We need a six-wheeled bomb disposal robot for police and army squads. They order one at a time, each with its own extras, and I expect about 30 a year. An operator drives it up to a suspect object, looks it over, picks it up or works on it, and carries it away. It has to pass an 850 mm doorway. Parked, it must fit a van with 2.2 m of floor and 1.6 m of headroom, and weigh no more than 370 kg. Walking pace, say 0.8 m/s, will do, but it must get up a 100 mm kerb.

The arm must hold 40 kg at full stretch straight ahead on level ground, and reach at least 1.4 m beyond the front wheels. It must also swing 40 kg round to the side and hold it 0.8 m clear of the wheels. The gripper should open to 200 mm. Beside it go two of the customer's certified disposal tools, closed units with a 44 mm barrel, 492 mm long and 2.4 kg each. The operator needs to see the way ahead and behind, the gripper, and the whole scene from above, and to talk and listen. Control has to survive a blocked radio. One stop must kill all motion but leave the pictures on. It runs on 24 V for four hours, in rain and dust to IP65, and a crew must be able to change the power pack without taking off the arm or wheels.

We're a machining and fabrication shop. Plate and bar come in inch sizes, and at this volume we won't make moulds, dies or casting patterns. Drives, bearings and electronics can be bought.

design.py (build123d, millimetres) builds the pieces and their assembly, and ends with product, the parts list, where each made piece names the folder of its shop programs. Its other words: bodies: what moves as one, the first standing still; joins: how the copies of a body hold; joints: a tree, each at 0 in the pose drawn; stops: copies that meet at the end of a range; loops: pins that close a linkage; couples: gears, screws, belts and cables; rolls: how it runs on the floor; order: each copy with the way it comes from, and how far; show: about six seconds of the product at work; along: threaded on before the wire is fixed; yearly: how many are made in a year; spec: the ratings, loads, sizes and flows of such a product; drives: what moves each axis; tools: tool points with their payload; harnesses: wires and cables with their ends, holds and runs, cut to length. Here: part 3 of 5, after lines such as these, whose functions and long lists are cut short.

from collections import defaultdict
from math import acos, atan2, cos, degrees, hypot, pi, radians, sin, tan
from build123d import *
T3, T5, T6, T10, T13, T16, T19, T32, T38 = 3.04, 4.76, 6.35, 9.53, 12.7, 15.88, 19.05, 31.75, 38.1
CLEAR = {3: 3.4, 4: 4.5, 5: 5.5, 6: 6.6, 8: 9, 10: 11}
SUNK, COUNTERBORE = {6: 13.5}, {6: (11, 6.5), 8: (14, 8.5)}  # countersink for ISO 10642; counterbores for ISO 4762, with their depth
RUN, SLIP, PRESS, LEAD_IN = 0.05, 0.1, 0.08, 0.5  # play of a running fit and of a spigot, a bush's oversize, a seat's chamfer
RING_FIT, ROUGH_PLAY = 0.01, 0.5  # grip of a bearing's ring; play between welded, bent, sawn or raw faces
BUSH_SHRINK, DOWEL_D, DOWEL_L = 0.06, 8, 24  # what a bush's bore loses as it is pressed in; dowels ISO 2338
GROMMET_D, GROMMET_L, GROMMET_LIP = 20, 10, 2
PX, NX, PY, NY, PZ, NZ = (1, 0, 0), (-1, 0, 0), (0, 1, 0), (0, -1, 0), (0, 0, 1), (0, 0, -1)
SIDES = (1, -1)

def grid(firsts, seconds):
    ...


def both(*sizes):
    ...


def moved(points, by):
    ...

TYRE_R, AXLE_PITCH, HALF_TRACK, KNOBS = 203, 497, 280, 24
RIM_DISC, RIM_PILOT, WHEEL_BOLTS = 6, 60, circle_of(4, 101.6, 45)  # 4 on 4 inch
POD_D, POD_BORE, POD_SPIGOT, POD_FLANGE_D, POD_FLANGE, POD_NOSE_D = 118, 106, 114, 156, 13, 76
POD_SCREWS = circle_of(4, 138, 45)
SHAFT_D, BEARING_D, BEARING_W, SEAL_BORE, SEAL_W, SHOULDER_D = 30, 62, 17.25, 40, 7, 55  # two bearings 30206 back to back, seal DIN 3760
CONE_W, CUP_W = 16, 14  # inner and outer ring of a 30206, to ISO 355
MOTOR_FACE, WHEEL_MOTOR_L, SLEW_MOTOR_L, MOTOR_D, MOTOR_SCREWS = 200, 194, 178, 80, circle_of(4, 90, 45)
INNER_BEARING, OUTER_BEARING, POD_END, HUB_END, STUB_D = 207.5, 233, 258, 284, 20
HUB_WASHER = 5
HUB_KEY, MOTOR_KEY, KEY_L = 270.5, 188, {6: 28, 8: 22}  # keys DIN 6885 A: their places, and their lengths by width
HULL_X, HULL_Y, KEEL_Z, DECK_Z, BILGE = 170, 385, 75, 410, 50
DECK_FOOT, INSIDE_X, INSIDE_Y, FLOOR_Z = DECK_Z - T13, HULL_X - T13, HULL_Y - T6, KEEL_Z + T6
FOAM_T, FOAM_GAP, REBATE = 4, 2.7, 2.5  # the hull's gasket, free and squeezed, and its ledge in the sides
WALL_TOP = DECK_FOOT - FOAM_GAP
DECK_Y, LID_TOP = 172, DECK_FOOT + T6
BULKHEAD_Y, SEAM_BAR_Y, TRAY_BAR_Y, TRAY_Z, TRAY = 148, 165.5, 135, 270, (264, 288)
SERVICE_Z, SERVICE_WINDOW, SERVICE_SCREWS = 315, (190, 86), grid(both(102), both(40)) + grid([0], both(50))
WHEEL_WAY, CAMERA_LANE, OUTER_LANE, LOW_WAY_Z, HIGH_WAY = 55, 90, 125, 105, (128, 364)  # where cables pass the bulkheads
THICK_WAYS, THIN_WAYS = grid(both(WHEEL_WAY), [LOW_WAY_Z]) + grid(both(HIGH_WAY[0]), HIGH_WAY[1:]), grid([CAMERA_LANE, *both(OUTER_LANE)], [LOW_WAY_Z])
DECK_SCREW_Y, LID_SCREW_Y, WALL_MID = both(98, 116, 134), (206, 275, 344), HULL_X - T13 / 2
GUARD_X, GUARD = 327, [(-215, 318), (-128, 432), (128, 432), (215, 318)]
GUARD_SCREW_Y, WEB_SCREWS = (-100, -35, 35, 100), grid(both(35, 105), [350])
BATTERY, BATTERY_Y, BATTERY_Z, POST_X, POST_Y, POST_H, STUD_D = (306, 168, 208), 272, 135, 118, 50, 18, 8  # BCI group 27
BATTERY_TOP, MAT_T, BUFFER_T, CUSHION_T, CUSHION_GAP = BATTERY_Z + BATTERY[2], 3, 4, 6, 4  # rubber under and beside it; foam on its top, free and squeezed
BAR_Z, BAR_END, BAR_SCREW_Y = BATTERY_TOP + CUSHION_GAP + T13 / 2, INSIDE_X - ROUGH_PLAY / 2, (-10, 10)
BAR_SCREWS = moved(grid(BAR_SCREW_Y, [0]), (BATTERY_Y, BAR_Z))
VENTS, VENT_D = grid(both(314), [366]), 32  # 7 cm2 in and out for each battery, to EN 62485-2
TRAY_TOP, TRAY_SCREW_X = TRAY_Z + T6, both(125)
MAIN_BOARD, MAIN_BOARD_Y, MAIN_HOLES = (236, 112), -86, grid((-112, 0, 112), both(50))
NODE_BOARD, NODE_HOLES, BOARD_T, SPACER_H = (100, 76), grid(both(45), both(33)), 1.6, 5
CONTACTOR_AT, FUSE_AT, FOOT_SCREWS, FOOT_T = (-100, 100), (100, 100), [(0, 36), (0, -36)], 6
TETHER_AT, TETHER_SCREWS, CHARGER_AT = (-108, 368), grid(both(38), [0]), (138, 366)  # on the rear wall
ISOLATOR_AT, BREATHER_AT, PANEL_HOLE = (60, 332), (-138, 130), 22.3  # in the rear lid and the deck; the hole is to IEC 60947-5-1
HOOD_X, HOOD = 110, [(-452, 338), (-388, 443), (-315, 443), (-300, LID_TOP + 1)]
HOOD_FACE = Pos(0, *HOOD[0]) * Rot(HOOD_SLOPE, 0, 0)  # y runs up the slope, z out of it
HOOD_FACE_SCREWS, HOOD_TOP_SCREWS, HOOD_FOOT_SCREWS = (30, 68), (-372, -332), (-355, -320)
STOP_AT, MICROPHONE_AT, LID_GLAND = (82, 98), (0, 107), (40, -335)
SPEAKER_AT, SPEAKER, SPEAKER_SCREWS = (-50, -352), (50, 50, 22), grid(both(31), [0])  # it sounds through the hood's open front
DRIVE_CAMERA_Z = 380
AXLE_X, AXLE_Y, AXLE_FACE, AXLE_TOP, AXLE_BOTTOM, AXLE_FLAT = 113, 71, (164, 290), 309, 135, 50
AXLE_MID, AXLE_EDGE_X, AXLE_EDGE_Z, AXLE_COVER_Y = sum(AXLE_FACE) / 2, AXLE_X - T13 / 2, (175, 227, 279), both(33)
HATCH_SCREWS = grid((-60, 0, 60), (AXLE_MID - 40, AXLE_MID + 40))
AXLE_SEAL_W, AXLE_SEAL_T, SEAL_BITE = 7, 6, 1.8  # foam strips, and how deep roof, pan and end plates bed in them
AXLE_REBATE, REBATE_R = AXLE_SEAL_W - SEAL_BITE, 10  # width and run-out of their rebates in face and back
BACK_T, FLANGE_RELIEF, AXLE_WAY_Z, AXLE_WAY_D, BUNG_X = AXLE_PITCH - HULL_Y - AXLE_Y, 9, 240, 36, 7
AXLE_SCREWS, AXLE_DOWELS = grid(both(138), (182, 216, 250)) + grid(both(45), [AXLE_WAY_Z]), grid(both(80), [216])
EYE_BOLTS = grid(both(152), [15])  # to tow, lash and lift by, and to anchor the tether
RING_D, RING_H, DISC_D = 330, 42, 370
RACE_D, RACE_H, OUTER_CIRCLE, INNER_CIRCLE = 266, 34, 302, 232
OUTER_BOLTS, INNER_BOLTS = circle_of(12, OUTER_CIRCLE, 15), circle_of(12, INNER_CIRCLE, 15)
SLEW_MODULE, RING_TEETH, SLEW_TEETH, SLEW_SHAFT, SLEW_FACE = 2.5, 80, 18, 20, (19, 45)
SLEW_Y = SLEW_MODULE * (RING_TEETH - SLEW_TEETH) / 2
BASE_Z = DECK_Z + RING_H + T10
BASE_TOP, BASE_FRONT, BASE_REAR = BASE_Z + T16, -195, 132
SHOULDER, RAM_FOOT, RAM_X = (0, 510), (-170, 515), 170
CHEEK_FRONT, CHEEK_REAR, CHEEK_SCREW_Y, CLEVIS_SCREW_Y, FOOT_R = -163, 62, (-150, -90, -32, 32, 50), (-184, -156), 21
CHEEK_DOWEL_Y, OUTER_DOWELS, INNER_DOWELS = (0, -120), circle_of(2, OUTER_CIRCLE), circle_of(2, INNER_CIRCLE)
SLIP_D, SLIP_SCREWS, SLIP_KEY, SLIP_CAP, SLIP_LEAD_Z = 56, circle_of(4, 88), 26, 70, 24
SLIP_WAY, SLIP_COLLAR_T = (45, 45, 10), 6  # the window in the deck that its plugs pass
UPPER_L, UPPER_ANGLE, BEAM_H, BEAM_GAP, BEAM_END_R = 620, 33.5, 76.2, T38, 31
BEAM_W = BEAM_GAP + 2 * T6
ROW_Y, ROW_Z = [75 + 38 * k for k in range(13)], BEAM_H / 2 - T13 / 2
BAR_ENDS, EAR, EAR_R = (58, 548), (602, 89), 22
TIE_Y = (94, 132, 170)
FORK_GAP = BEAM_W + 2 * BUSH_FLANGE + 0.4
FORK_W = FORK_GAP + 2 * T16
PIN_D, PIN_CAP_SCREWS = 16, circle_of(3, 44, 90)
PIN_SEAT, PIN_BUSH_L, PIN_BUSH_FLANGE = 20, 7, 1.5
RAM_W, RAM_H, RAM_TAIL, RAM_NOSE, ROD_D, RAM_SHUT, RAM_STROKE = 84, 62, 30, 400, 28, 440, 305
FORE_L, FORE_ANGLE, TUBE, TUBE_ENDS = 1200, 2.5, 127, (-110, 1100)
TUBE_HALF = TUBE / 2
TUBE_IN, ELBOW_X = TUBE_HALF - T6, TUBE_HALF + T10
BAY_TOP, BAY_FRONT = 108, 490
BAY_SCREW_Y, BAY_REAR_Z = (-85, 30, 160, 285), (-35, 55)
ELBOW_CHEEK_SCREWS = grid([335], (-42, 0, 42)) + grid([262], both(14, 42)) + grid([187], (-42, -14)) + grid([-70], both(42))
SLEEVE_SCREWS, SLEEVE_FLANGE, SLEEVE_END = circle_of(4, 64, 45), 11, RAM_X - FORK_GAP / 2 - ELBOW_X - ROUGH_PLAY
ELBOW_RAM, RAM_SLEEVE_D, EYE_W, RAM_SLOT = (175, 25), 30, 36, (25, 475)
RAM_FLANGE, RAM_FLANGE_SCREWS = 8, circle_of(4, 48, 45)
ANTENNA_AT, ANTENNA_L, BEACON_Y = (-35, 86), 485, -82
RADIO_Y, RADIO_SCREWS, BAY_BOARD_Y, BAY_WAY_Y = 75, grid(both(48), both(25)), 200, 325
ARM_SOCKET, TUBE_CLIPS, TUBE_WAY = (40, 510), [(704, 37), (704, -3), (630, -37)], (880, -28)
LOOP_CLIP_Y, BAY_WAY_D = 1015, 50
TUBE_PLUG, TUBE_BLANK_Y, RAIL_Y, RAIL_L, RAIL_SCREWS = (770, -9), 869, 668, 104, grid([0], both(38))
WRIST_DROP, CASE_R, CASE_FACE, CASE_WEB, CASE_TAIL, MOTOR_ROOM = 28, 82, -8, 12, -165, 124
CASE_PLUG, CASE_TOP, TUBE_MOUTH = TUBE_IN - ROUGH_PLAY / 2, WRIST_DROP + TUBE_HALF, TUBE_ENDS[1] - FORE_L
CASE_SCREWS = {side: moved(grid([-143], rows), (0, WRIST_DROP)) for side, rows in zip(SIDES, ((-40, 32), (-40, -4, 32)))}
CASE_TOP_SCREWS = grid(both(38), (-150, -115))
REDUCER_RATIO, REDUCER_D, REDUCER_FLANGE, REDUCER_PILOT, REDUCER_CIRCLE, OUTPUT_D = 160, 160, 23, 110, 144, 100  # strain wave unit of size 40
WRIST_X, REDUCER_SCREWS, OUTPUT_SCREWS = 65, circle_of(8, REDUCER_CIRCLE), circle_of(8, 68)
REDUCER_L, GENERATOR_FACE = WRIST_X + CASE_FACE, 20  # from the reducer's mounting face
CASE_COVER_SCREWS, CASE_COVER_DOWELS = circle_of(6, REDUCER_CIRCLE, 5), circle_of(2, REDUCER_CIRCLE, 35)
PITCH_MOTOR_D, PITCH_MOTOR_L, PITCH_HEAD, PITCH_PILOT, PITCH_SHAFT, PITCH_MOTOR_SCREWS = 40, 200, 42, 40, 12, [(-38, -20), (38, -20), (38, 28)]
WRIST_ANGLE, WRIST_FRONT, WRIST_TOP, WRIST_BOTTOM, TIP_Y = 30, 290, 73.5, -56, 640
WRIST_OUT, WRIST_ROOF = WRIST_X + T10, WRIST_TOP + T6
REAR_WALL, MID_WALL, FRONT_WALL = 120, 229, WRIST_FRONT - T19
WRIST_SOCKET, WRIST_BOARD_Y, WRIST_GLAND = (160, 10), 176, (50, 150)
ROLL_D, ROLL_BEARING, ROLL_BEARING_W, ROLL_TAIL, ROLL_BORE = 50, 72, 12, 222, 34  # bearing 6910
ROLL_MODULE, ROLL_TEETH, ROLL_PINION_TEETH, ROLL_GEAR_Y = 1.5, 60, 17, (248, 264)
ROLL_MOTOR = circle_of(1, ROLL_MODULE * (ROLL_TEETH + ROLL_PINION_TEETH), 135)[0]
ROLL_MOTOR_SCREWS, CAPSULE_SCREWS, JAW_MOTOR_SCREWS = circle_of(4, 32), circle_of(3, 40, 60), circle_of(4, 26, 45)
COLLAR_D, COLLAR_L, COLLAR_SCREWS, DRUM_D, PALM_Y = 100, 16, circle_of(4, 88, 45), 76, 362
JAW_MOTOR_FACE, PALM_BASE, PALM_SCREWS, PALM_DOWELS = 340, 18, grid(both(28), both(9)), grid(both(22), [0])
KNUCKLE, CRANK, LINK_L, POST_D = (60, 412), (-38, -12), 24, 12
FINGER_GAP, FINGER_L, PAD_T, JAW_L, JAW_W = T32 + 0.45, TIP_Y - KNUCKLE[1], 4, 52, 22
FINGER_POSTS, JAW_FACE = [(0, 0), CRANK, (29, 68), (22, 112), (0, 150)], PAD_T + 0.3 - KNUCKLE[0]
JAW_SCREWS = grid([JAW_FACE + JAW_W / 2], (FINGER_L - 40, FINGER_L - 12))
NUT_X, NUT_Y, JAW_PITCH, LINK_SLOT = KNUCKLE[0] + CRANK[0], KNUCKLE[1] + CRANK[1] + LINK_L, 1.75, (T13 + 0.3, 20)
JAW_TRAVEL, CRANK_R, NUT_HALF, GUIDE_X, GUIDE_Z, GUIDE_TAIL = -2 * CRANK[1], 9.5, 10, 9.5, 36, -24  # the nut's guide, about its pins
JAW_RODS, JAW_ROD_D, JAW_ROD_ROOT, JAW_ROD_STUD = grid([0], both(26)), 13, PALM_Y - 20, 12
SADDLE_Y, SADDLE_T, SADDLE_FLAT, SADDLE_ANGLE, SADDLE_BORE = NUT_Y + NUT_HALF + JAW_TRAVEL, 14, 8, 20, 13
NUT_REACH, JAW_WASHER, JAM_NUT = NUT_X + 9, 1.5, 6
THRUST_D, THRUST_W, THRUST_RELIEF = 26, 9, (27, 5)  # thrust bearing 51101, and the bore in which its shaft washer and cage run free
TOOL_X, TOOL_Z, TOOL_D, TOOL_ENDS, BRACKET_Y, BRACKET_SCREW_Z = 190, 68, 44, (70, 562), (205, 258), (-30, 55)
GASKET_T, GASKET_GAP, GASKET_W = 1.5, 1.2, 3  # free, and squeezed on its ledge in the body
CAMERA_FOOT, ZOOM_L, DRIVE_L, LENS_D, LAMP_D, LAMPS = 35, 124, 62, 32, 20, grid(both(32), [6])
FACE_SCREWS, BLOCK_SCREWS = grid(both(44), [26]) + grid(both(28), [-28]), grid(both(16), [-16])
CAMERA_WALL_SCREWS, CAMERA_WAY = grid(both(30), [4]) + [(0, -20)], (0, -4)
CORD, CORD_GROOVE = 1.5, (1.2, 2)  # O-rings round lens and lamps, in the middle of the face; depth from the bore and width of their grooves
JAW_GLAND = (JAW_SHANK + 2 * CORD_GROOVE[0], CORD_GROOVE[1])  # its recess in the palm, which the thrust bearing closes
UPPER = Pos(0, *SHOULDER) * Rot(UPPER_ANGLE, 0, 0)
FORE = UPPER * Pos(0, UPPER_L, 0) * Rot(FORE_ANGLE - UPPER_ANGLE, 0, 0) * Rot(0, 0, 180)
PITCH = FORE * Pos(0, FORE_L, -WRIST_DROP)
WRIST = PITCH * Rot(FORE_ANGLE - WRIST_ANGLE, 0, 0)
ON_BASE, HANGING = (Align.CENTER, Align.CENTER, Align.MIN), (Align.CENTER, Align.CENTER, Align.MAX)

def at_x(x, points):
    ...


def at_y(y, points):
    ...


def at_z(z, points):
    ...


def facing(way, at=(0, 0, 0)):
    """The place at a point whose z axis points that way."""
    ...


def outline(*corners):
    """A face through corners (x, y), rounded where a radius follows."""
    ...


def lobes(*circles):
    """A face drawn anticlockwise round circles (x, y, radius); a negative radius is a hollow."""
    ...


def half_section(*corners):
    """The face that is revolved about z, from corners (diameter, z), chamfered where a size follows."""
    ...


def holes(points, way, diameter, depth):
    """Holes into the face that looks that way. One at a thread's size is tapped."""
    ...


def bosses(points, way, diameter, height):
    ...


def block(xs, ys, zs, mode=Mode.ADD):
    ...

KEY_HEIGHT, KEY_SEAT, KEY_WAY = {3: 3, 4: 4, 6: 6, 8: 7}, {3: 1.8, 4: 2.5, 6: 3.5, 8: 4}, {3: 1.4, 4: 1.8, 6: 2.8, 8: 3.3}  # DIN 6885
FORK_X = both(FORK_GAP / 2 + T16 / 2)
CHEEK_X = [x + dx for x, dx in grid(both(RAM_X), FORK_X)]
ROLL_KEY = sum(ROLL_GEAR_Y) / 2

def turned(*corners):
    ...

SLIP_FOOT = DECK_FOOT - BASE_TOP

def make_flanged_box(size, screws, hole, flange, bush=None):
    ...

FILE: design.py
def make_speaker():
    box = make_flanged_box(SPEAKER, SPEAKER_SCREWS, CLEAR[5], FOOT_T)
    with BuildPart() as speaker:
        add(box)
        with Locations((0, 0, SPEAKER[2])):
            Cone(8, 22, 5, align=HANGING, mode=Mode.SUBTRACT)
    return speaker.part


def make_battery_vent():  # the mesh behind its louvres is drawn shut
    with BuildPart() as vent:
        revolve(half_section((VENT_D - 2, -10), (VENT_D - SLIP, -10, 0.3), (VENT_D - SLIP, 0), (40, 0), (40, 4, 1.5), (0, 4), (0, 0), (VENT_D - 2, 0)), Axis.Z)
        for y, reach in ((-12, 8), (-6, 13), (0, 15), (6, 13), (12, 8)):
            block(both(reach), (y - 2.4, y + 2.4), (1, 4), Mode.SUBTRACT)
    return vent.part


def make_antenna():
    """A whip on a right-angle bulkhead foot; z points out of the cheek and y up."""
    with BuildPart() as antenna:
        revolve(half_section((0, -20), (12, -20), (12, 0), (24, 0), (24, 25, 3), (0, 25)), Axis.Z)
        bosses([(0, 0, 13)], PY, 18, 95)
        bosses([(0, 0, 13)], PY, 13, ANTENNA_L)
        fillet(antenna.edges().sort_by(Axis.Y)[-1], 5)
    return antenna.part


PLUG_LEAD = (0, -34, 24)


def make_angle_plug():
    with BuildPart() as plug:
        revolve(half_section((0, 12), (16, 12), (16, 3), (22, 3), (22, 16), (19, 16), (19, 34, 3), (0, 34)), Axis.Z)
        bosses([PLUG_LEAD], PY, 15, -PLUG_LEAD[1])
    return plug.part


def make_gland():  # M12 x 1.5
    with BuildPart() as gland:
        revolve(half_section((0, -8), (12, -8), (12, 5.5), (16.7, 5.5), (16.7, 16), (12, 22), (0, 22)), Axis.Z)
        with BuildSketch():
            RegularPolygon(7.5, 6, major_radius=False)
        extrude(amount=3.5)
        holes([(0, 0, 22)], PZ, 4, 30)
        holes([(0, 0, -8)], NZ, 7, 16)
    return gland.part


def make_grommet(bore, *ways):
    """A lipped rubber plug, with a hole for each way (x, y, diameter)."""
    with BuildPart() as grommet:
        revolve(half_section((0, -GROMMET_L), (bore + 0.6, -GROMMET_L, 1), (bore + 0.6, 0), (bore + 5, 0), (bore + 5, GROMMET_LIP, 1), (0, GROMMET_LIP)), Axis.Z)
        for x, y, d in ways:
            holes([(x, y, GROMMET_LIP)], PZ, d, GROMMET_L + GROMMET_LIP)
    return grommet.part


CLIP_REACH, CLIP_BORE, CLIP_T = 14, 8, 1.5
CLIP_EYE = (CLIP_REACH, 0, CLIP_BORE / 2 + 2)


def make_cable_clip():
    with BuildPart() as clip:
        with BuildSketch(Plane.XZ):
            with Locations(CLIP_EYE[::2]):
                Circle(CLIP_EYE[2])
            add(outline((-6, 0), (CLIP_REACH, 0), (CLIP_REACH, CLIP_T), (-6, CLIP_T)))
            with Locations(CLIP_EYE[::2]):
                Circle(CLIP_BORE / 2, mode=Mode.SUBTRACT)
        extrude(amount=6, both=True)
        holes([(0, 0, CLIP_T)], PZ, 6.4, CLIP_T)
    return clip.part


MOUNT_H = 5


def make_tie_mount():
    with BuildPart() as mount:
        block(both(9.5), both(9.5), (0, 1.5))
        block(both(3), both(5), (0, MOUNT_H))
        block(both(3), both(3), (1.5, MOUNT_H - 1.3), Mode.SUBTRACT)
    return mount.part


def make_tool():
    """A closed, certified unit: only its outside is drawn."""
    tail, nose = TOOL_ENDS[0], TOOL_ENDS[1] - 42
    return turned((0, tail), (34, tail, 3), (34, tail + 40), (TOOL_D, tail + 48), (TOOL_D, nose - 75), (TOOL_D + 8, nose - 75, 2),
                  (TOOL_D + 8, nose - 30), (26, nose), (0, nose))


SIGHT_Y, SIGHT_Z = (385, 495), 52


def make_sight():
    with BuildPart() as sight:
        for y in (SIGHT_Y[0] + 2, SIGHT_Y[0] + 42):
            with BuildSketch(Plane.XZ.offset(-y)):
                add(lobes((0, 0, TOOL_D / 2 + 5), (0, SIGHT_Z, 18)))
            extrude(amount=-14)
        bosses([(0, SIGHT_Y[0], SIGHT_Z)], PY, 30, SIGHT_Y[1] - SIGHT_Y[0])
        holes([(0, SIGHT_Y[0], 0)], NY, TOOL_D, 60)
    return sight.part


# ---------------------------------------------------------------- standard parts

HEADS = {"ISO4762": {3: (5.5, 3, 2.5), 4: (7, 4, 3), 5: (8.5, 5, 4), 6: (10, 6, 5), 8: (13, 8, 6), 10: (16, 10, 8)},
         "ISO7380": {3: (5.7, 1.65, 2), 4: (7.6, 2.2, 2.5), 5: (9.5, 2.75, 3), 6: (10.5, 3.3, 4), 8: (14, 4.4, 5), 10: (17.5, 5.5, 6)},
         "ISO10642": {6: (13.44, 0, 4)}, "ISO4026": {3: (3, 0, 1.5), 6: (6, 0, 3)}}


def make_screw(standard, d, length):
    across, high, key = HEADS[standard][d]
    head = {"ISO4762": [(d, 0), (across, 0), (across, high, d / 10)],
            "ISO7380": [(d, 0), (across, 0), (across, 0.15 * high), (0.85 * across, 0.5 * high), (0.45 * across, high)],
            "ISO10642": [(d, (d - across) / 2), (across, 0)], "ISO4026": [(d, 0)]}[standard]
    with BuildPart() as screw:
        revolve(half_section((0, -length), (d, -length, d / 10), *head, (0, high)), Axis.Z)
        with BuildSketch(Plane.XY.offset(high)):
            RegularPolygon(key / 2, 6, major_radius=False)
        extrude(amount=-0.4 * d, mode=Mode.SUBTRACT)
    return screw.part


def make_nut(d, flats, high, collar=0):
    with BuildPart() as nut:
        with BuildSketch():
            RegularPolygon(flats / 2, 6, major_radius=False)
        extrude(amount=high)
        if collar:
            bosses([(0, 0, high)], PZ, flats - 2, collar)
        holes([(0, 0, 0)], NZ, d, high + collar)
    return nut.part


def make_wheel_bolt():
    with BuildPart() as bolt:
        with BuildSketch():
            RegularPolygon(8, 6, major_radius=False)
        extrude(amount=6.4)
        bosses([(0, 0, 0)], NZ, 10, 16)
    return bolt.part


def make_key(width, length):
    with BuildPart() as key:
        with BuildSketch(Plane.YZ):
            SlotOverall(length, width, rotation=90)
        extrude(amount=KEY_HEIGHT[width])
    return key.part


def make_clip(groove, outside, thickness, gap):
    with BuildPart() as clip:
        with BuildSketch():
            Circle(outside / 2)
            Circle(groove / 2, mode=Mode.SUBTRACT)
            Rectangle(outside, gap, align=(Align.MIN, Align.CENTER), mode=Mode.SUBTRACT)
        extrude(amount=thickness)
    return clip.part


def make_bush(pin, seat, length, flange_d, flange):
    """As it is bought: pressed into its seat, its bore closes to the pin's nominal size."""
    bore = pin + BUSH_SHRINK
    return turned((bore, -length), (seat + PRESS, -length, 0.5), (seat + PRESS, 0), (flange_d, 0), (flange_d, flange), (bore, flange, 0.5))


def make_o_ring(bore):
    with BuildPart() as ring:
        Torus((bore - CORD) / 2, CORD / 2)
    return ring.part


def make_eye_bolt():
    with BuildPart() as bolt:
        revolve(half_section((0, -17), (10, -17, 1), (10, 0), (25, 0), (25, 4), (14, 9), (0, 9)), Axis.Z)
        with Locations(facing(PX, (0, 0, 23.5))):
            Torus(17.5, 5)
    return bolt.part


def make_dowel(d, length):
    return turned((0, 0), (d + 0.02, 0, d / 10), (d + 0.02, length, d / 10), (0, length))


# ---------------------------------------------------------------- assembly, in the fitter's order
# Screws get threadlocker, dowels and bearing rings retaining compound, and gears, wheel bearings and the jaw screw's O-ring grease. Flanges and screws
# in the walls of hull, axles and cameras, the edges of the axles' end plates, the wires in grommets and glands, the palm's back, and the covers of
# bulkheads, bay, wrist and head get non-setting sealant; the boards get a conformal coat. None of these is drawn

PLACES, BODIES, JOINS, JOINTS, LOOPS, COUPLES, DRIVES, STOPS, WHEELS = defaultdict(list), defaultdict(list), [], [], [], [], [], [], []
HERE, HALF_TURN = Location(), Rot(0, 0, 180)


def point(frame, at=(0, 0, 0)):
    return [round(v, 3) for v in (frame * Pos(*at)).position]


def heading(frame, way):
    return [round(v, 6) for v in ((frame * Pos(*way)).position - frame.position).normalized()]


class Bench:
    """Steps of assembly, given in the frame of one link."""

    def __init__(self, frame, body, steps=None):
        self.frame, self.body, self.steps = frame, body, [] if steps is None else steps

    def at(self, place=HERE, body=None):
        return Bench(self.frame * place, body or self.body, self.steps)

    def aside(self, place=HERE, body=None):
        return Bench(self.frame * place, body or self.body)

    def unit(self, parts, way, travel, **more):
        """Puts copies (piece, place) or (piece, place, body) in one step, and gives their names."""
        names = []
        for piece, place, *body in parts:
            PLACES[piece].append(self.frame * place)
            names.append(f"{piece}-{len(PLACES[piece])}")
            BODIES[body[0] if body else self.body].append(names[-1])
        self.step(names, way, travel, **more)
        return names

    def step(self, names, way, travel, path=None, **more):
        move = {"path": [[length * v for v in heading(self.frame, w)] for w, length in path]} if path else {"from": heading(self.frame, way), "travel": travel}
        self.steps.append({"put": names, **(move if self.steps else {}), **more})

    def put(self, piece, place=HERE, way=PZ, travel=80, **more):
        return self.unit([(piece, place)], way, travel, **more)[0]

    def screws(self, piece, points, way, travel=30, **more):
        return self.unit([(piece, facing(way, p)) for p in points], way, travel, **more)

    def bearing(self, kind, place, inner, outer, way, travel=60):
        return self.unit([(f"{kind} inner ring", place, inner), (f"{kind} outer ring", place, outer)], way, travel)

    def take(self, name, group, way, travel, **more):
        self.steps.append({"group": name, "steps": group.steps})
        self.step([f"@{name}"], way, travel, **more)

    def joint(self, name, moves, axis, at=(0, 0, 0), kind="hinge", **more):
        JOINTS.append({"name": name, "type": kind, "on": self.body, "moves": moves, "at": point(self.frame, at), "axis": heading(self.frame, axis), **more})


def join(how, first, *others):
    JOINS.extend([first, other, how] for other in others)


def copy_at(piece, frame):
    gaps = [(place.position - frame.position).length for place in PLACES[piece]]
    return f"{piece}-{gaps.index(min(gaps)) + 1}"


def drive(joint, by, rated, peak, speed, brake=True, **more):
    DRIVES.append({"joint": joint, "by": by, "rated": rated, "peak": peak, "speed": speed, "brake": brake, **more})

def fit_key(bench, diameter, width, z):
    bench.put(f"Key {width}x{KEY_L[width]}", Pos(diameter / 2 - KEY_SEAT[width], 0, z), PX, 20)


def fit_board(bench, piece, fixings):
    bench.screws("Board spacer", at_z(0, fixings), PZ)
    board = bench.put(piece, Pos(0, 0, SPACER_H))
    bench.screws("Cap screw M3x10", at_z(SPACER_H + BOARD_T, fixings), PZ)
    return board


WHEEL_MOTORS = {}


def fit_wheel_drive(bench, name, pod_piece, root):
    """The bench's z runs outward along the axle."""
    unit, fixed = bench.aside(), bench.body
    housing = unit.put(pod_piece)
    stub = unit.aside(body=name)
    axle = stub.put("Stub axle")
    fit_key(stub, STUB_D, 6, MOTOR_KEY)
    inner = stub.bearing("Bearing 30206", Pos(0, 0, INNER_BEARING), name, fixed, PZ, 120)
    unit.take(f"{name} axle", stub, NZ, 220)
    turning = unit.at(body=name)
    turning.put("Bearing spacer", Pos(0, 0, INNER_BEARING + CONE_W), PZ, 100)
    outer = unit.bearing("Bearing 30206", facing(NZ, (0, 0, OUTER_BEARING + BEARING_W)), name, fixed, PZ, 100)
    join("press", housing, inner[1], outer[1], unit.put("Shaft seal", Pos(0, 0, POD_END - SEAL_W)))
    join("press", axle, inner[0], outer[0])
    face = Pos(0, 0, MOTOR_FACE)
    motor = unit.unit([("Wheel motor", face), ("Wheel motor output", face, name)], NZ, 120)
    unit.screws("Cap screw M6x20", at_z(MOTOR_FACE + 10, MOTOR_SCREWS), PZ)
    fit_key(turning, SHAFT_D, 8, HUB_KEY)
    turning.put("Wheel hub")
    turning.put("Hub washer", Pos(0, 0, HUB_END))
    turning.put("Hub nut", Pos(0, 0, HUB_END + HUB_WASHER))
    bench.take(f"{name} drive", unit, PZ, 170)
    bench.screws("Cap screw M10x25", at_z(root + POD_FLANGE, POD_SCREWS), PZ, 220)
    bench.joint(name, name, PZ if heading(bench.frame, PZ)[0] > 0 else NZ, (0, 0, HALF_TRACK))
    drive(name, motor, 78, 170, 250)  # 1.27 N m at 3000 rpm, 72 : 1, 85 %; a turn on the spot on dry asphalt asks 80 N m with the payload
    WHEEL_MOTORS[name] = (motor[0], bench.frame)


def fit_wheel(name):
    bench = Bench(WHEEL_MOTORS[name][1] * Pos(0, 0, HALF_TRACK), name, ROBOT.steps)
    rim, tyre = bench.unit([("Rim", HERE), ("Tyre", HERE)], PZ, 140)
    bench.screws("Wheel bolt", at_z(0, WHEEL_BOLTS), PZ)
    WHEELS.append([name, tyre])


def side_name(bench):
    return "left" if heading(bench.frame, PZ)[0] > 0 else "right"


def build_hull():
    tub = ROBOT.aside()
    belly = tub.put("Belly")
    sides = [tub.at(turn).put("Hull side", Pos(INSIDE_X, 0, 0), PX) for turn in (HERE, HALF_TURN)]
    join("weld", belly, *sides)  # TIG fillets
    for end in SIDES:
        bulkhead = tub.put("Bulkhead", Pos(0, end * (BULKHEAD_Y + T10 / 2) - T10 / 2, 0), PZ, 330)
        join("weld", bulkhead, belly, *sides)
        join("weld", tub.put("Tray bar", Pos(0, end * TRAY_BAR_Y, TRAY_Z - T38 / 2), PZ, 180), *sides)
        join("weld", tub.put("Battery cradle", Pos(0, end * BATTERY_Y, 0), PZ, 290), *sides)
        join("weld", tub.put("Seam bar", Pos(0, end * SEAM_BAR_Y, WALL_TOP - T13 / 2), PZ, 30), bulkhead, *sides)
    ROBOT.steps += tub.steps
    for side, wall in zip(SIDES, sides):
        join("glue", wall, *ROBOT.screws("Battery vent", at_x(side * HULL_X, VENTS), (side, 0, 0)))
        join("glue", wall, *ROBOT.screws("Battery buffer", at_x(side * INSIDE_X, grid(both(BATTERY_Y), [BATTERY_Z + BATTERY[2] / 2])), (-side, 0, 0)))
    for turn in (HERE, HALF_TURN):
        out = ROBOT.at(turn * facing(PX, (0, 0, TYRE_R)))
        fit_wheel_drive(out, f"middle {side_name(out)} wheel", "Short pod", HULL_X)
        side = ROBOT.at(turn * Pos(HULL_X, 0, 0))
        side.put("Guard web", HERE, PX)
        side.screws("Button screw M6x25", at_x(T13, WEB_SCREWS), PX)
        side.put("Guard")
        side.screws("Button screw M6x16", at_z(GUARD[1][1] + T5, grid([T13 / 2], GUARD_SCREW_Y)), PZ)


def fit_axle_seals(bench, plate, y):
    for side, edge in zip(SIDES, AXLE_FACE[::-1]):
        join("glue", plate, *bench.screws("Axle seal", [(0, y, edge - side * AXLE_SEAL_T)], (0, 0, side)))


def build_axle(end, turn):
    name, hull = f"{end} axle", ROBOT.at(turn)
    axle = hull.at(Pos(0, -AXLE_PITCH, 0))
    box = axle.aside()
    back = box.put("Axle back", Pos(0, AXLE_Y, 0))
    join("press", back, *box.screws("Cable bung", [(0, AXLE_Y, AXLE_WAY_Z)], NY))
    join("press", back, *box.screws("Dowel 8x24", at_y(AXLE_Y + BACK_T + 6 - DOWEL_L, AXLE_DOWELS), PY))
    box.screws("Eye bolt", at_z(AXLE_FACE[1], moved(EYE_BOLTS, (0, AXLE_Y))), PZ)
    seal_y = AXLE_REBATE - AXLE_SEAL_W / 2
    fit_axle_seals(box, back, AXLE_Y + seal_y)
    box.unit([("Axle end", side * Pos(AXLE_X - T13, 0, 0)) for side in (HERE, HALF_TURN)], NY, 40)
    edges = grid(both(AXLE_EDGE_X), AXLE_EDGE_Z)
    box.screws("Cap screw M6x20", at_y(AXLE_Y + T10, edges), PY, 55)
    front = box.aside(Pos(0, -AXLE_Y, 0))
    face = front.put("Axle face")
    fit_axle_seals(front, face, -seal_y)
    join("glue", face, *front.screws("Hatch gasket", [(0, FOAM_GAP - T10, AXLE_MID)], NY))
    box.take(f"{name} face", front, NY, 80)
    box.screws("Button screw M6x20", at_y(-AXLE_Y - T10, edges), NY)
    box.put("Axle pan", HERE, NZ)
    pan_screws = grid(both(AXLE_EDGE_X), AXLE_COVER_Y)
    if end == "rear":
        box.put("Ballast", Pos(0, 0, AXLE_BOTTOM - T3), NZ)
        box.screws("Cap screw M5x25", at_z(AXLE_BOTTOM - T3 - T13, pan_screws), NZ, 60)
    else:
        box.screws("Button screw M5x12", at_z(AXLE_BOTTOM - T3, pan_screws), NZ)
    axle.take(f"{name} housing", box, NY, 70)
    hull.screws("Button screw M10x25", at_y(-INSIDE_Y, AXLE_SCREWS), PY)
    for side in (HERE, HALF_TURN):
        out = axle.at(side * facing(PX, (0, 0, TYRE_R)))
        fit_wheel_drive(out, f"{end} {side_name(out)} wheel", "Long pod", AXLE_X)


def close_axle(turn):
    axle = ROBOT.at(turn * Pos(0, -AXLE_PITCH, 0))
    axle.put("Axle roof", path=[(PZ, 23), (NY, 170)])
    axle.screws("Button screw M5x12", at_z(AXLE_TOP + T3, grid(both(AXLE_EDGE_X), AXLE_COVER_Y)), PZ, 15)
    axle.put("Axle hatch", Pos(0, -AXLE_Y - T10, 0), NY)
    axle.screws("Button screw M6x12", at_y(-AXLE_Y - T10 - T3, HATCH_SCREWS), NY)


CAMERAS, CAMERA_BACK = {}, -T6


def build_camera(bench, name, kind, length):
    camera = bench.aside()
    body = camera.put(f"{kind} camera body")
    if kind == "Drive":
        join("press", body, *camera.screws("Thin grommet", at_y(GROMMET_L, [CAMERA_WAY]), PY, 70))
    camera.put("Camera gasket", Pos(0, length - GASKET_GAP, 0), PY)
    front = camera.aside(Pos(0, length, 0))
    module, *optics = front.unit([(f"{kind} camera", HERE), (f"{kind} lens", facing(PY, (0, T6 - 2, 0))),
                                  *[(f"{kind} lamp", facing(PY, p)) for p in at_y(0, LAMPS)]], NY, 30)
    join("glue", module, *optics)  # lens and lamps come fixed and sealed in the bought block
    front.screws("Lens O-ring", [(0, T6 / 2, 0)], PY)
    front.screws("Lamp O-ring", at_y(T6 / 2, LAMPS), PY)
    front.put("Camera face", HERE, PY, 30)
    front.screws("Cap screw M3x12", at_y(T6, BLOCK_SCREWS), PY)
    camera.take(f"{name} camera front", front, PY, 110)
    camera.screws("Button screw M4x16", at_y(length + T6, FACE_SCREWS), PY)
    if kind == "Zoom":
        camera.put("Camera gasket", Pos(0, GASKET_GAP - GASKET_T, 0), NY)
        camera.put("Camera back", Pos(0, CAMERA_BACK, 0), NY)
        camera.screws("Button screw M4x16", at_y(CAMERA_BACK, FACE_SCREWS), NY)
        camera.screws("Gland", at_y(CAMERA_BACK, [CAMERA_WAY]), NY)
    CAMERAS[name] = (module, bench.frame)
    return camera


ISOLATOR = Pos(*ISOLATOR_AT, DECK_FOOT) * Rot(0, 0, -90)
TETHER, CHARGER = [facing(PY, p) for p in at_y(HULL_Y, [TETHER_AT, CHARGER_AT])]
CONTACTOR_H, FUSE_H = 52, 24
TRAY_MOUNTS = [Pos(0, 134, TRAY_TOP) * Rot(0, 0, 90), Pos(-120, 15, TRAY_TOP)]
# A cable from an end of the hull runs down the end wall, under the battery, through the bulkhead and up a side.
# Its end of the hull, x of its tie on the end wall, x of its grommet, and y of its tie on the side:
LANES = {"front left wheel": (-1, None, WHEEL_WAY, 76), "front right wheel": (-1, None, -WHEEL_WAY, 76),
         "rear left wheel": (1, None, WHEEL_WAY, 76), "rear right wheel": (1, None, -WHEEL_WAY, 76),
         "front camera": (-1, 70, CAMERA_LANE, 97), "rear camera": (1, 70, CAMERA_LANE, 97),
         "nose": (-1, 112, OUTER_LANE, 118), "charger": (1, 112, OUTER_LANE, 118), "tether": (1, -112, -OUTER_LANE, 118)}
WALL_MOUNTS = {name: facing((0, -end, 0), (x, end * INSIDE_Y, 285)) for name, (end, x, _, _) in LANES.items() if x}
SIDE_MOUNTS = {name: facing((-x / abs(x), 0, 0), (x / abs(x) * INSIDE_X, end * y, 245)) for name, (end, _, x, y) in LANES.items()}


def build_electrics():
    for end, bulkhead in zip(SIDES, ("Bulkhead-1", "Bulkhead-2")):
        used = [way for way in THIN_WAYS if (end, way[0]) in [lane[::2] for lane in LANES.values()]]
        for piece, ways in (("Thick grommet", THICK_WAYS), ("Thin grommet", used), ("Blanking plug", [way for way in THIN_WAYS if way not in used])):
            if ways:
                join("press", bulkhead, *ROBOT.screws(piece, at_y(end * BULKHEAD_Y, ways), (0, -end, 0)))
    for place in WALL_MOUNTS.values():
        join("glue", "Belly-1", ROBOT.at(place).put("Tie mount", travel=20))
    for place in SIDE_MOUNTS.values():
        join("glue", "Hull side-1" if place.position.X > 0 else "Hull side-2", ROBOT.at(place).put("Tie mount", travel=20))
    tray = ROBOT.aside(Pos(0, 0, TRAY_TOP))
    plate = tray.put("Tray", Pos(0, 0, -T6))
    join("glue", plate, *tray.at(Pos(0, 0, -TRAY_TOP)).unit([("Tie mount", place) for place in TRAY_MOUNTS], PZ, 20))
    fit_board(tray.at(Pos(0, MAIN_BOARD_Y, 0)), "Main board", MAIN_HOLES)
    for piece, at in (("Contactor", CONTACTOR_AT), ("Fuse block", FUSE_AT)):
        tray.put(piece, Pos(*at))
        tray.screws("Cap screw M5x12", at_z(FOOT_T, moved(FOOT_SCREWS, at)), PZ)
    ROBOT.take("tray", tray, PZ, 180)
    ROBOT.screws("Button screw M5x12", at_z(TRAY_TOP, grid(TRAY_SCREW_X, both(TRAY_BAR_Y))), PZ)
    ROBOT.put("Tether modem", TETHER, PY, 25)
    ROBOT.at(TETHER).screws("Button screw M5x12", at_z(FOOT_T, TETHER_SCREWS), PZ)
    for end, turn in ENDS:
        wall = ROBOT.at(turn * Pos(0, -HULL_Y, DRIVE_CAMERA_Z) * HALF_TURN)
        wall.take(f"{end} camera", build_camera(wall, end, "Drive", DRIVE_L), PY, 60)
        wall.screws("Button screw M6x16", at_y(-T6, CAMERA_WALL_SCREWS), NY)
    ROBOT.put("Charging socket", CHARGER, PY, 25)


def fit_battery(end, turn):
    """It goes in and comes out through its lid's opening, with deck, arm and wheels in place."""
    half = ROBOT.at(turn)
    window = half.at(facing(NY, (0, -BULKHEAD_Y - T10, SERVICE_Z)))
    window.put("Service cover", path=[(PZ, 60), (PY, 160)])
    window.screws("Button screw M5x12", at_z(T3, SERVICE_SCREWS), PZ, 60)
    cradle = copy_at("Battery cradle", turn * Pos(0, -BATTERY_Y, 0))
    join("glue", cradle, half.put("Battery mat", Pos(0, -BATTERY_Y, BATTERY_Z - MAT_T), PZ, 280))
    half.put("Battery", Pos(0, -BATTERY_Y, BATTERY_Z), path=[(PZ, 50), (NY, 9), (PZ, 260)])
    padded = half.aside(Pos(0, -BATTERY_Y, BAR_Z))
    join("glue", padded.put("Cross bar"), *padded.screws("Battery pad", [(0, 0, -T13 / 2)], NZ))
    half.take(f"{end} battery bar", padded, PZ, 80)
    for side in SIDES:
        half.screws("Button screw M6x25", [(side * HULL_X, -y, z) for y, z in BAR_SCREWS], (side, 0, 0))


LID_LIFT = 44  # a lid slides in under the turret at this height
STOP_BUTTON, MICROPHONE = HOOD_FACE * Pos(*STOP_AT, T3), HOOD_FACE * Pos(*MICROPHONE_AT, T3)


def close_hull():
    nose = ROBOT.aside()
    nose.put("Front lid", Pos(0, 0, DECK_FOOT))
    nose.screws("Gland", at_z(DECK_FOOT, [LID_GLAND]), NZ)
    nose.put("Speaker", Pos(*SPEAKER_AT, LID_TOP))
    nose.screws("Button screw M5x12", at_z(LID_TOP + FOOT_T, moved(SPEAKER_SCREWS, SPEAKER_AT)), PZ)
    edge = both(HOOD_X - T10 / 2)
    nose.unit([("Hood cheek", Pos(x - T10 / 2, 0, 0)) for x in edge], PZ, 90)
    nose.screws("Cap screw M5x16", at_z(DECK_FOOT, grid(edge, HOOD_FOOT_SCREWS)), NZ)
    hood = nose.aside()
    hood.put("Hood")
    for piece, place, nut in (("Stop button", STOP_BUTTON, "Panel nut M22"), ("Microphone", MICROPHONE, "Panel nut M12")):
        hood.at(place).put(piece)
        hood.at(place).screws(nut, [(0, 0, -T3)], NZ, 16)
    nose.take("hood", hood, PZ, 120)
    nose.screws("Button screw M5x12", at_z(HOOD[1][1] + T3, grid(edge, HOOD_TOP_SCREWS)), PZ)
    nose.at(HOOD_FACE).screws("Button screw M5x12", at_z(T3, grid(edge, HOOD_FACE_SCREWS)), PZ)
    ROBOT.take("nose", nose, PZ, 0, path=[(PZ, LID_LIFT), (NY, 260), (PZ, 100)])
    tail = ROBOT.aside()
    tail.put("Rear lid", Pos(0, 0, DECK_FOOT))
    tail.put("Isolator", ISOLATOR, NZ)
    tail.put("Panel nut M22", ISOLATOR * Pos(0, 0, T6), PZ, 35)
    ROBOT.take("tail", tail, PZ, 0, path=[(PZ, LID_LIFT), (PY, 260), (PZ, 100)])
    ROBOT.screws("Button screw M6x20", at_z(LID_TOP, grid(both(WALL_MID), both(*LID_SCREW_Y))), PZ)


SLEW_MOTOR = Pos(0, SLEW_Y, DECK_FOOT) * HALF_TURN


def build_deck():
    deck = ROBOT.aside()
    deck.put("Deck", Pos(0, 0, DECK_FOOT))
    deck.put("Breather", Pos(*BREATHER_AT, DECK_Z))
    slew = deck.at(SLEW_MOTOR)
    phase = Rot(0, 0, -90)
    motor = slew.unit([("Slew motor", HERE), ("Slew motor output", phase, "slew pinion")], NZ, 70)
    slew.screws("Button screw M6x25", at_z(T13, MOTOR_SCREWS), PZ)
    hub = slew.at(phase * Pos(0, 0, 5), "slew pinion")
    pinion = hub.put("Slew pinion")
    hub.screws("Set screw M6x8", [(-SLEW_SHAFT / 2 - 8, 0, 13)], NX, 12)
    ring = deck.aside()  # its dowels go in on the press, with the anvil behind the race that takes them, so the balls carry no force
    races = ring.unit([("Outer race", Pos(0, 0, DECK_Z)), ("Inner race", Pos(0, 0, DECK_Z), "turret")], PZ, 60)
    join("press", races[0], *ring.screws("Dowel 8x24", at_z(DECK_Z + DOWEL_L / 2, OUTER_DOWELS), NZ))
    join("press", races[1], *ring.at(body="turret").screws("Dowel 8x40", at_z(BASE_TOP - 40, INNER_DOWELS), PZ))
    deck.take("slewing ring", ring, PZ, 60)
    deck.screws("Cap screw M10x35", at_z(DECK_Z + RACE_H - 11, OUTER_BOLTS), PZ, 60)
    join("glue", ROBOT.put("Hull gasket", Pos(0, 0, WALL_TOP)), "Belly-1", "Hull side-1", "Hull side-2")  # its back is self-adhesive
    ROBOT.take("deck", deck, PZ, 240)
    ROBOT.screws("Cap screw M6x25", at_z(DECK_Z, grid(both(WALL_MID), DECK_SCREW_Y)), PZ)
    ROBOT.joint("turret", "turret", PZ, (0, 0, DECK_Z + RING_H / 2), range=[-190, 190])
    ROBOT.joint("slew pinion", "slew pinion", PZ, (0, SLEW_Y, DECK_FOOT))
    COUPLES.append({"follows": "slew pinion", "drive": "turret", "ratio": RING_TEETH / SLEW_TEETH, "between": [pinion, races[1]]})
    drive("turret", motor, 380, 600, 16)  # 0.48 N m at 3000 rpm, 250 : 1, 80 : 18, 72 %


def build_turret():
    turret = ROBOT.at(body="turret")
    turret.put("Turret disc", Pos(0, 0, BASE_Z - T10))
    base = turret.aside()
    plate = base.put("Turret base", Pos(0, 0, BASE_Z))
    # Once they are dowelled and screwed down, a line reamer is passed through the bores of cheeks and clevises
    for piece, xs, ys, screw_ys in (("Turret cheek", CHEEK_X, CHEEK_DOWEL_Y, CHEEK_SCREW_Y), ("Ram clevis", FORK_X, RAM_FOOT[:1], CLEVIS_SCREW_Y)):
        for x in xs:
            join("press", plate, *base.screws("Dowel 8x24", at_z(BASE_TOP - DOWEL_L / 2 - 0.5, grid([x], ys)), PZ))
            base.put(piece, Pos(x - T16 / 2, 0, 0), PZ, 30)
            base.screws("Cap screw M8x25", at_z(BASE_Z + COUNTERBORE[8][1], grid([x], screw_ys)), NZ, 40)
    turret.take("turret", base, PZ, 60)
    turret.screws("Cap screw M10x45", at_z(BASE_TOP, INNER_BOLTS), PZ, 60)
    ring = turret.aside(Pos(0, 0, BASE_TOP))
    shaft = ring.unit([("Slip ring housing", HERE), ("Slip ring shaft", HERE, "hull")], PZ, 100)[1]
    join("glue", shaft, ring.at(body="hull").put("Slip ring collar", Pos(0, 0, SLIP_FOOT + (T13 - SLIP_COLLAR_T) / 2), NZ, 20))
    turret.take("slip ring", ring, PZ, 100)
    turret.screws("Cap screw M5x16", at_z(BASE_TOP + 5, SLIP_SCREWS), PZ)


BEAM_CLIPS = [facing(PX, (BEAM_W / 2 - RAM_X, y, ROW_Z)) * Rot(0, 0, -90) for y in (ROW_Y[6], ROW_Y[9])]


def build_upper_arm():
    arm = Bench(UPPER, "upper arm")
    arm.put("Tie plate", Pos(0, 0, -BEAM_H / 2 - T6))
    for side, label in zip(SIDES, ("left", "right")):
        beam = arm.aside(Pos(side * RAM_X, 0, 0))
        plates = {NX: beam.put("Beam plate", Pos(-BEAM_W / 2, 0, 0))}
        beam.put("Top bar", Pos(0, 0, ROW_Z), PX)
        beam.put("Bottom bar", Pos(0, 0, -ROW_Z), PX)
        rows = grid(ROW_Y, both(ROW_Z))
        beam.screws("Button screw M6x16", at_x(-BEAM_W / 2, rows), NX)
        ends = [(0, 0), (UPPER_L, 0)]
        pivots = beam.screws("Pivot boss", at_x(0, ends), PX, 60)
        plates[PX] = beam.put("Beam plate", Pos(BEAM_GAP / 2, 0, 0), PX)
        if side < 0:
            clipped = grid((ROW_Y[6], ROW_Y[9]), [ROW_Z])
            beam.unit([("Cable clip", Pos(RAM_X, 0, 0) * place) for place in BEAM_CLIPS], PX, 20)
            beam.screws("Button screw M6x16", at_x(BEAM_W / 2 + CLIP_T, clipped), PX)
            rows = [p for p in rows if p not in clipped]
        beam.screws("Button screw M6x16", at_x(BEAM_W / 2, rows), PX)
        for way in (PX, NX):
            for boss, bush in zip(pivots, beam.screws("Pivot bush", at_x(way[0] * BEAM_W / 2, ends), way)):
                join("press", boss, bush)
            join("press", plates[way], *beam.screws("Pin bush", at_x(way[0] * BEAM_W / 2, [EAR]), way))
        arm.take(f"{label} beam", beam, PZ, 40)
    arm.screws("Button screw M8x16", at_z(-BEAM_H / 2 - T6, grid(both(RAM_X), TIE_Y)), NZ)
    turret = ROBOT.at(body="turret")
    turret.take("upper arm", arm, PZ, 120)
    for side in SIDES:
        pin = turret.at(Pos(0, *SHOULDER) * Rot(0, 0, 90 - 90 * side) * facing(PX, (RAM_X + FORK_W / 2, 0, 0)))
        pin.put("Shoulder pin", HERE, PZ, 100)
        pin.screws("Button screw M5x16", at_z(6, PIN_CAP_SCREWS), PZ)
    turret.joint("shoulder", "upper arm", PX, (0, *SHOULDER), range=[0, 105], after={"elbow": 40})


def build_pitch_drive():
    gear = Bench(PITCH, "forearm")
    case = gear.put("Pitch case")
    motor = gear.unit([("Pitch motor", facing(PX, (CASE_WEB, 0, 0))), ("Pitch motor output", facing(NX, (CASE_WEB, 0, 0)), "wave generator")], PX, 90)
    gear.screws("Cap screw M6x16", at_x(CASE_WEB + 8, PITCH_MOTOR_SCREWS), PX, 60)
    left = gear.at(facing(NX, (CASE_FACE, 0, 0)))
    rotor = left.at(body="wave generator")
    generator = rotor.put("Wave generator")
    rotor.screws("Cap screw M5x16", [(0, 0, GENERATOR_FACE)], PZ)
    output = left.unit([("Reducer case", HERE), ("Reducer output", Rot(0, 0, WRIST_ANGLE - FORE_ANGLE), "wrist")], PZ, 60)[1]
    left.screws("Cap screw M8x35", at_z(REDUCER_FLANGE, REDUCER_SCREWS), PZ, 50)
    join("press", case, *gear.screws("Dowel 4x14", at_x(CASE_PLUG - 8, CASE_COVER_DOWELS), PX))
    lid = gear.aside(Pos(CASE_PLUG, 0, 0))
    cover = lid.put("Pitch cover")
    join("press", cover, *lid.screws("Pin bush", [(T6, 0, 0)], PX))
    gear.take("pitch cover", lid, PX, 30)
    gear.screws("Countersunk screw M6x16", at_x(CASE_PLUG + T6, CASE_COVER_SCREWS), PX)
    gear.joint("wrist", "wrist", PX, range=[-105, 75], after={"elbow": 30})  # with the arm folded, the controller stops it short of the tyres
    gear.joint("wave generator", "wave generator", PX, (CASE_WEB, 0, 0))
    COUPLES.append({"follows": "wave generator", "drive": "wrist", "ratio": -REDUCER_RATIO, "between": [generator, output], "unit": True})
    drive("wrist", motor, 380, 520, 5.5)  # 0.38 N m at 3000 rpm, 20 : 1 at 60 %, 160 : 1 at 55 %; the reducer bears 382 N m, and 841 at its peak
    return gear


INNER_CLIPS = [facing(PX, (-TUBE_IN, *at)) * Rot(0, 0, turn) for at, turn in zip(TUBE_CLIPS, (-90, -90, 90))]
LOOP_CLIP = facing(PX, (TUBE_HALF, LOOP_CLIP_Y, TUBE_WAY[1] + CLIP_REACH)) * Rot(0, 0, -90)
LID_CLIPS = [Pos(ELBOW_X - T10 / 2, y, BAY_TOP + T3) for y in BAY_SCREW_Y[2:]]
ANTENNAS = [Pos(0, *ANTENNA_AT) * turn * facing(PX, (ELBOW_X, 0, 0)) for turn in (HERE, HALF_TURN)]
ARM_PLUG, BEACON = Pos(*ARM_SOCKET, TUBE_HALF) * Rot(0, 0, 15), Pos(0, BEACON_Y, BAY_TOP + T3)


def build_forearm():
    fore = Bench(FORE, "forearm")
    join("press", fore.put("Forearm tube"), *fore.screws("Blanking plug", at_x(-TUBE_HALF, [TUBE_PLUG]), NX))
    fore.screws("Button screw M5x8", [(0, TUBE_BLANK_Y, -TUBE_HALF)], NZ)
    fore.put("Accessory bar", Pos(0, RAIL_Y, TUBE_HALF + T13 / 2))
    fore.screws("Button screw M6x20", at_z(TUBE_HALF + T13, moved(RAIL_SCREWS, (0, RAIL_Y))), PZ)
    fore.take("pitch drive", build_pitch_drive(), PY, 280)
    fore.screws("Button screw M8x20", at_z(-TUBE_HALF, moved(CASE_TOP_SCREWS, (0, FORE_L))), NZ)
    for side, antenna in zip(SIDES, ANTENNAS):
        way = (side, 0, 0)
        fore.screws("Button screw M8x20", at_x(side * TUBE_HALF, moved(CASE_SCREWS[side], (FORE_L, -WRIST_DROP))), way)
        fore.put("Elbow cheek", Pos(side * (TUBE_HALF + T10 / 2) - T10 / 2, 0, 0), way)
        fore.screws("Button screw M6x16", at_x(side * ELBOW_X, ELBOW_CHEEK_SCREWS), way)
        fore.put("Elbow sleeve", facing(way, (side * ELBOW_X, 0, 0)) * Rot(0, 0, 90), way)
        fore.screws("Cap screw M6x20", at_x(side * (ELBOW_X + SLEEVE_FLANGE), SLEEVE_SCREWS), way)
        fore.screws("Ram sleeve", at_x(side * ELBOW_X, [ELBOW_RAM]), way, 70)
        fore.screws("Button screw M6x16", at_x(side * (ELBOW_X + RAM_FLANGE), moved(RAM_FLANGE_SCREWS, ELBOW_RAM)), way)
        fore.put("Antenna", antenna, way)
        fore.at(antenna).screws("Panel nut M12", [(0, 0, -T10)], NZ, 15)
    fit_board(fore.at(Pos(0, BAY_BOARD_Y, TUBE_HALF)), "Node board", NODE_HOLES)
    fore.put("Radio", Pos(0, RADIO_Y, TUBE_HALF))
    fore.screws("Cap screw M3x8", at_z(TUBE_HALF + 2, moved(RADIO_SCREWS, (0, RADIO_Y))), PZ)
    elbow = ROBOT.at(FORE, "forearm")
    elbow.take("forearm", fore, (0, -1, 1), 200)
    elbow.put("Elbow shaft", facing(PX), PX, 410)
    elbow.screws("Set screw M6x10", [(x, -25, 0) for x in both(ELBOW_X + 45)], NY, 20)
    for side in SIDES:
        end = side * (RAM_X + FORK_GAP / 2)
        elbow.screws("Elbow cap", [(end, 0, 0)], (side, 0, 0))
        elbow.screws("Button screw M10x25", [(end + side * 6, 0, 0)], (side, 0, 0))
    # The actuator's stroke gives the whole range with the shoulder at 70; 0 to 44 at 0, and 34 to 115 at 105
    ROBOT.at(FORE, "upper arm").joint("elbow", "forearm", PX, range=[0, 115], after={"shoulder": 70})


RAMS = {}


def fit_ram(name, x, eye, link):
    """An actuator from its foot on the turret to an eye on a link."""
    reach = Vector(0, *eye) - Vector(0, *RAM_FOOT)
    line = Pos(x, *RAM_FOOT) * Rot(degrees(atan2(reach.Z, reach.Y)), 0, 0)
    frame, rod = line * Rot(0, 180 * (x > 0), 0), f"{name} rod"
    units = ROBOT.at(frame, name).unit([("Actuator", HERE), ("Actuator rod", Pos(0, reach.length, 0), rod)], NZ if x > 0 else PZ, 120)
    ROBOT.at(line, "turret").joint(f"{name} foot", name, PX)
    ROBOT.at(line, name).joint(f"{name} stroke", rod, PY, kind="slide",
                               range=[round(RAM_SHUT - reach.length, 1), round(RAM_SHUT + RAM_STROKE - reach.length, 1)])
    LOOPS.append({"between": [rod, link], "at": [x, *eye], "axis": PX})
    RAMS[name] = (units, frame)


def fit_pin(piece, body, x, at, grip, play=0):
    way = NX if x < 0 else PX
    seat = ROBOT.at(facing(way, (x + way[0] * grip / 2, *at)) * HALF_TURN, body)
    seat.put(piece, HERE, PZ, grip + 8)
    seat.put("E-clip 12", Pos(0, 0, -grip - play - 1.52) * HALF_TURN, PX, 30)


ELBOW_EYE, SHOULDER_EYE = point(FORE, (0, *ELBOW_RAM))[1:], point(UPPER, (0, *EAR))[1:]


def fit_elbow_ram():
    fit_ram("elbow ram", 0, ELBOW_EYE, "forearm")
    turret = ROBOT.at(body="turret")
    turret.put("Middle pin", facing(PX, (0, *RAM_FOOT)), PX, 280)
    turret.unit([("E-clip 12", facing((side, 0, 0), (side * (FORK_W / 2 + 0.22), *RAM_FOOT))) for side in SIDES], NY, 40)


def build_rams():
    fit_pin("Forearm pin", "forearm", 0, ELBOW_EYE, 2 * (ELBOW_X + RAM_FLANGE), ROUGH_PLAY)
    for x, label in zip(both(RAM_X), ("left", "right")):
        fit_ram(f"{label} ram", x, SHOULDER_EYE, "upper arm")
        fit_pin("Foot pin", "turret", x, RAM_FOOT, FORK_W)
        fit_pin("Ear pin", "upper arm", x, SHOULDER_EYE, BEAM_W + 2 * PIN_BUSH_FLANGE)
    # The foot pins are locked, so that they turn only in the actuators' own bushes
    ROBOT.at(body="turret").screws("Set screw M6x10", at_y(RAM_FOOT[0] - PIN_D / 2 - 10, grid(CHEEK_X + FORK_X, RAM_FOOT[1:])), NY, 20)
    drive("shoulder", RAMS["left ram"][0], 3000, 3600, 4)  # left and right in step, 2 x 16 kN on 96 mm at the least; one is named
    drive("elbow", RAMS["elbow ram"][0], 1350, 1620, 4, **{"with": "shoulder"})  # 16 kN on 85 mm at the least; the payload asks 14 kN there


FINGERS = {"right": HERE, "left": Rot(0, 180, 0)}


def build_jaw_slide(hand):
    hand.screws("Jaw rod", at_y(0, JAW_RODS), PY, 60)
    nut = hand.at(body="jaw nut").put("Jaw nut", Pos(0, NUT_Y, 0), PY)
    for label, flip in FINGERS.items():
        hand.at(flip, f"{label} link").put("Jaw link", Pos(NUT_X, NUT_Y - LINK_L), PY, 90)
        join("press", nut, hand.at(flip, "jaw nut").put("Dowel 8x24", Pos(NUT_X, NUT_Y, -DOWEL_L / 2), PZ, 40))
    vee = hand.aside(Pos(0, SADDLE_Y, 0))
    saddle = vee.put("Saddle")
    for flip in FINGERS.values():
        flank = vee.at(flip * Pos(SADDLE_FLAT, SADDLE_T) * Rot(0, 0, SADDLE_ANGLE))
        join("glue", saddle, flank.put("Jaw pad", facing(PY, (16.6, 0, 0)) * Rot(0, 0, 90), PY))
    hand.take("saddle", vee, PY, 30)
    hand.screws("Cap screw M6x20", at_y(SADDLE_Y + SADDLE_T - COUNTERBORE[6][1], JAW_RODS), PY)
    STOPS.append({"joint": "jaws", "at": JAW_TRAVEL, "between": [nut, saddle]})
    return nut

def build_finger(hand, label, flip):
    name, link = f"{label} finger", f"{label} link"
    side = hand.at(flip)
    finger = side.at(Pos(*KNUCKLE), name)
    comb = finger.aside()
    comb.put("Finger plate", Pos(0, 0, -FINGER_GAP / 2 - T6))
    comb.screws("Finger post", at_z(0, FINGER_POSTS), PZ)
    jaw = comb.put("Jaw")
    join("glue", jaw, comb.put("Jaw pad", facing(NX, (JAW_FACE, FINGER_L - JAW_L / 2 + 6, 0)), NX))
    comb.screws("Button screw M6x16", at_z(-FINGER_GAP / 2 - T6, FINGER_POSTS + JAW_SCREWS), NZ)
    finger.take(name, comb, NZ, 60)
    finger.put("Finger plate", Pos(0, 0, FINGER_GAP / 2))
    finger.screws("Button screw M6x16", at_z(FINGER_GAP / 2 + T6, FINGER_POSTS + JAW_SCREWS), PZ)
    side.joint(name, name, NZ, (*KNUCKLE, 0))
    side.at(body="jaw nut").joint(link, link, PZ, (NUT_X, NUT_Y, 0))
    LOOPS.append({"between": [link, name], "at": point(finger.frame, (*CRANK, 0)), "axis": heading(finger.frame, PZ)})


def build_roll_drive():
    hand = Bench(WRIST, "claw")
    shaft_line, still = hand.at(facing(PY)), hand.at(body="wrist")
    shaft = shaft_line.put("Roll shaft")
    face = Pos(0, 0, JAW_MOTOR_FACE)
    jaw_motor = shaft_line.unit([("Jaw motor", face), ("Jaw motor output", face, "jaw screw")], NZ, 150)
    shaft_line.screws("Cap screw M3x12", at_z(JAW_MOTOR_FACE + 5, JAW_MOTOR_SCREWS), PZ)
    wall = still.aside()
    front = wall.put("Front wall", Pos(0, FRONT_WALL, 0))
    rings = wall.bearing("Bearing 6910", facing(PY, (0, WRIST_FRONT - ROLL_BEARING_W, 0)), "claw", "wrist", PY)
    join("press", front, rings[1])
    wall.put("Roll collar", facing(PY, (0, WRIST_FRONT, 0)), PY)
    wall.screws("Cap screw M4x25", at_y(WRIST_FRONT + COLLAR_L, COLLAR_SCREWS), PY)
    hand.take("front wall", wall, NY, 100)
    fit_key(shaft_line, ROLL_D, 8, ROLL_KEY)
    gear = shaft_line.put("Roll gear", HERE, NZ)
    wall = still.aside()
    middle = wall.put("Middle wall", Pos(0, MID_WALL, 0))
    line = wall.at(facing(PY, at_y(MID_WALL, [ROLL_MOTOR])[0]))
    phase = Rot(0, 0, 45)
    roll_motor = line.unit([("Roll motor", HERE), ("Roll motor output", phase, "roll pinion")], NZ, 60)
    line.screws("Button screw M4x20", at_z(T16, ROLL_MOTOR_SCREWS), PZ)
    hub = line.at(phase * Pos(0, 0, ROLL_GEAR_Y[0] - MID_WALL), "roll pinion")
    pinion = hub.put("Roll pinion")
    hub.screws("Set screw M3x5", [(-10, 0, ROLL_GEAR_Y[1] - ROLL_GEAR_Y[0] + 3)], NX, 10)
    hand.take("middle wall", wall, NY, 70)
    rear = hand.bearing("Bearing 6910", facing(PY, (0, MID_WALL, 0)), "claw", "wrist", NY, 110)
    join("press", middle, rear[1])
    join("press", shaft, rings[0], rear[0])
    shaft_line.put("Circlip 50", Pos(0, 0, MID_WALL - 2.05), NZ, 20)
    tail = Pos(0, 0, ROLL_TAIL)
    shaft_line.unit([("Capsule", tail), ("Capsule shaft", tail, "wrist")], NZ, 110)
    shaft_line.screws("Cap screw M3x8", at_z(ROLL_TAIL - 2.5, CAPSULE_SCREWS), NZ)
    join("press", shaft, *shaft_line.screws("Dowel 4x14", at_z(PALM_Y - 7, PALM_DOWELS), PZ))
    palm = hand.aside(Pos(0, PALM_Y, 0))
    palm.put("Palm")
    palm.screws("Jaw O-ring", [(0, THRUST_W + JAW_GLAND[1] / 2, 0)], NY)
    spindle = palm.at(facing(PY), "jaw screw")
    spindle.unit([("Thrust shaft washer", HERE), ("Thrust housing washer", Pos(0, 0, 4.5), "claw")], NZ, 30)
    screw = spindle.put("Jaw screw", HERE, NZ, 130)
    spindle.put("Jaw washer", Pos(0, 0, PALM_BASE + SLIP), PZ, 100)
    for k in range(2):
        spindle.put("Jam nut M12", Pos(0, 0, PALM_BASE + SLIP + JAW_WASHER + k * JAM_NUT), PZ, 100)
    hand.take("palm", palm, PY, 40)
    hand.screws("Cap screw M6x30", at_y(PALM_Y + PALM_BASE, PALM_SCREWS), PY, 40)
    nut = build_jaw_slide(hand)
    still.joint("claw roll", "claw", PY, (0, ROLL_KEY, 0))
    still.joint("roll pinion", "roll pinion", PY, at_y(MID_WALL, [ROLL_MOTOR])[0])
    hand.joint("jaws", "jaw nut", PY, (0, NUT_Y, 0), "slide", range=[0, JAW_TRAVEL])
    hand.joint("jaw screw", "jaw screw", PY, (0, PALM_Y, 0))
    for label, flip in FINGERS.items():
        build_finger(hand, label, flip)
    COUPLES.append({"follows": "roll pinion", "drive": "claw roll", "ratio": -ROLL_TEETH / ROLL_PINION_TEETH, "between": [pinion, gear]})
    COUPLES.append({"follows": "jaw screw", "drive": "jaws", "ratio": -360 / JAW_PITCH, "between": [screw, nut]})
    drive("claw roll", roll_motor, 45, 70, 45, brake=True)  # 13.5 N m at 27 rpm, 60 : 17
    drive("jaws", jaw_motor, 4500, 6000, 2, brake=False)  # 5.6 N m at 70 rpm on M12, which locks itself
    return hand


WRIST_PLUG = facing(PX, (WRIST_OUT, *WRIST_SOCKET)) * Rot(0, 0, -90)
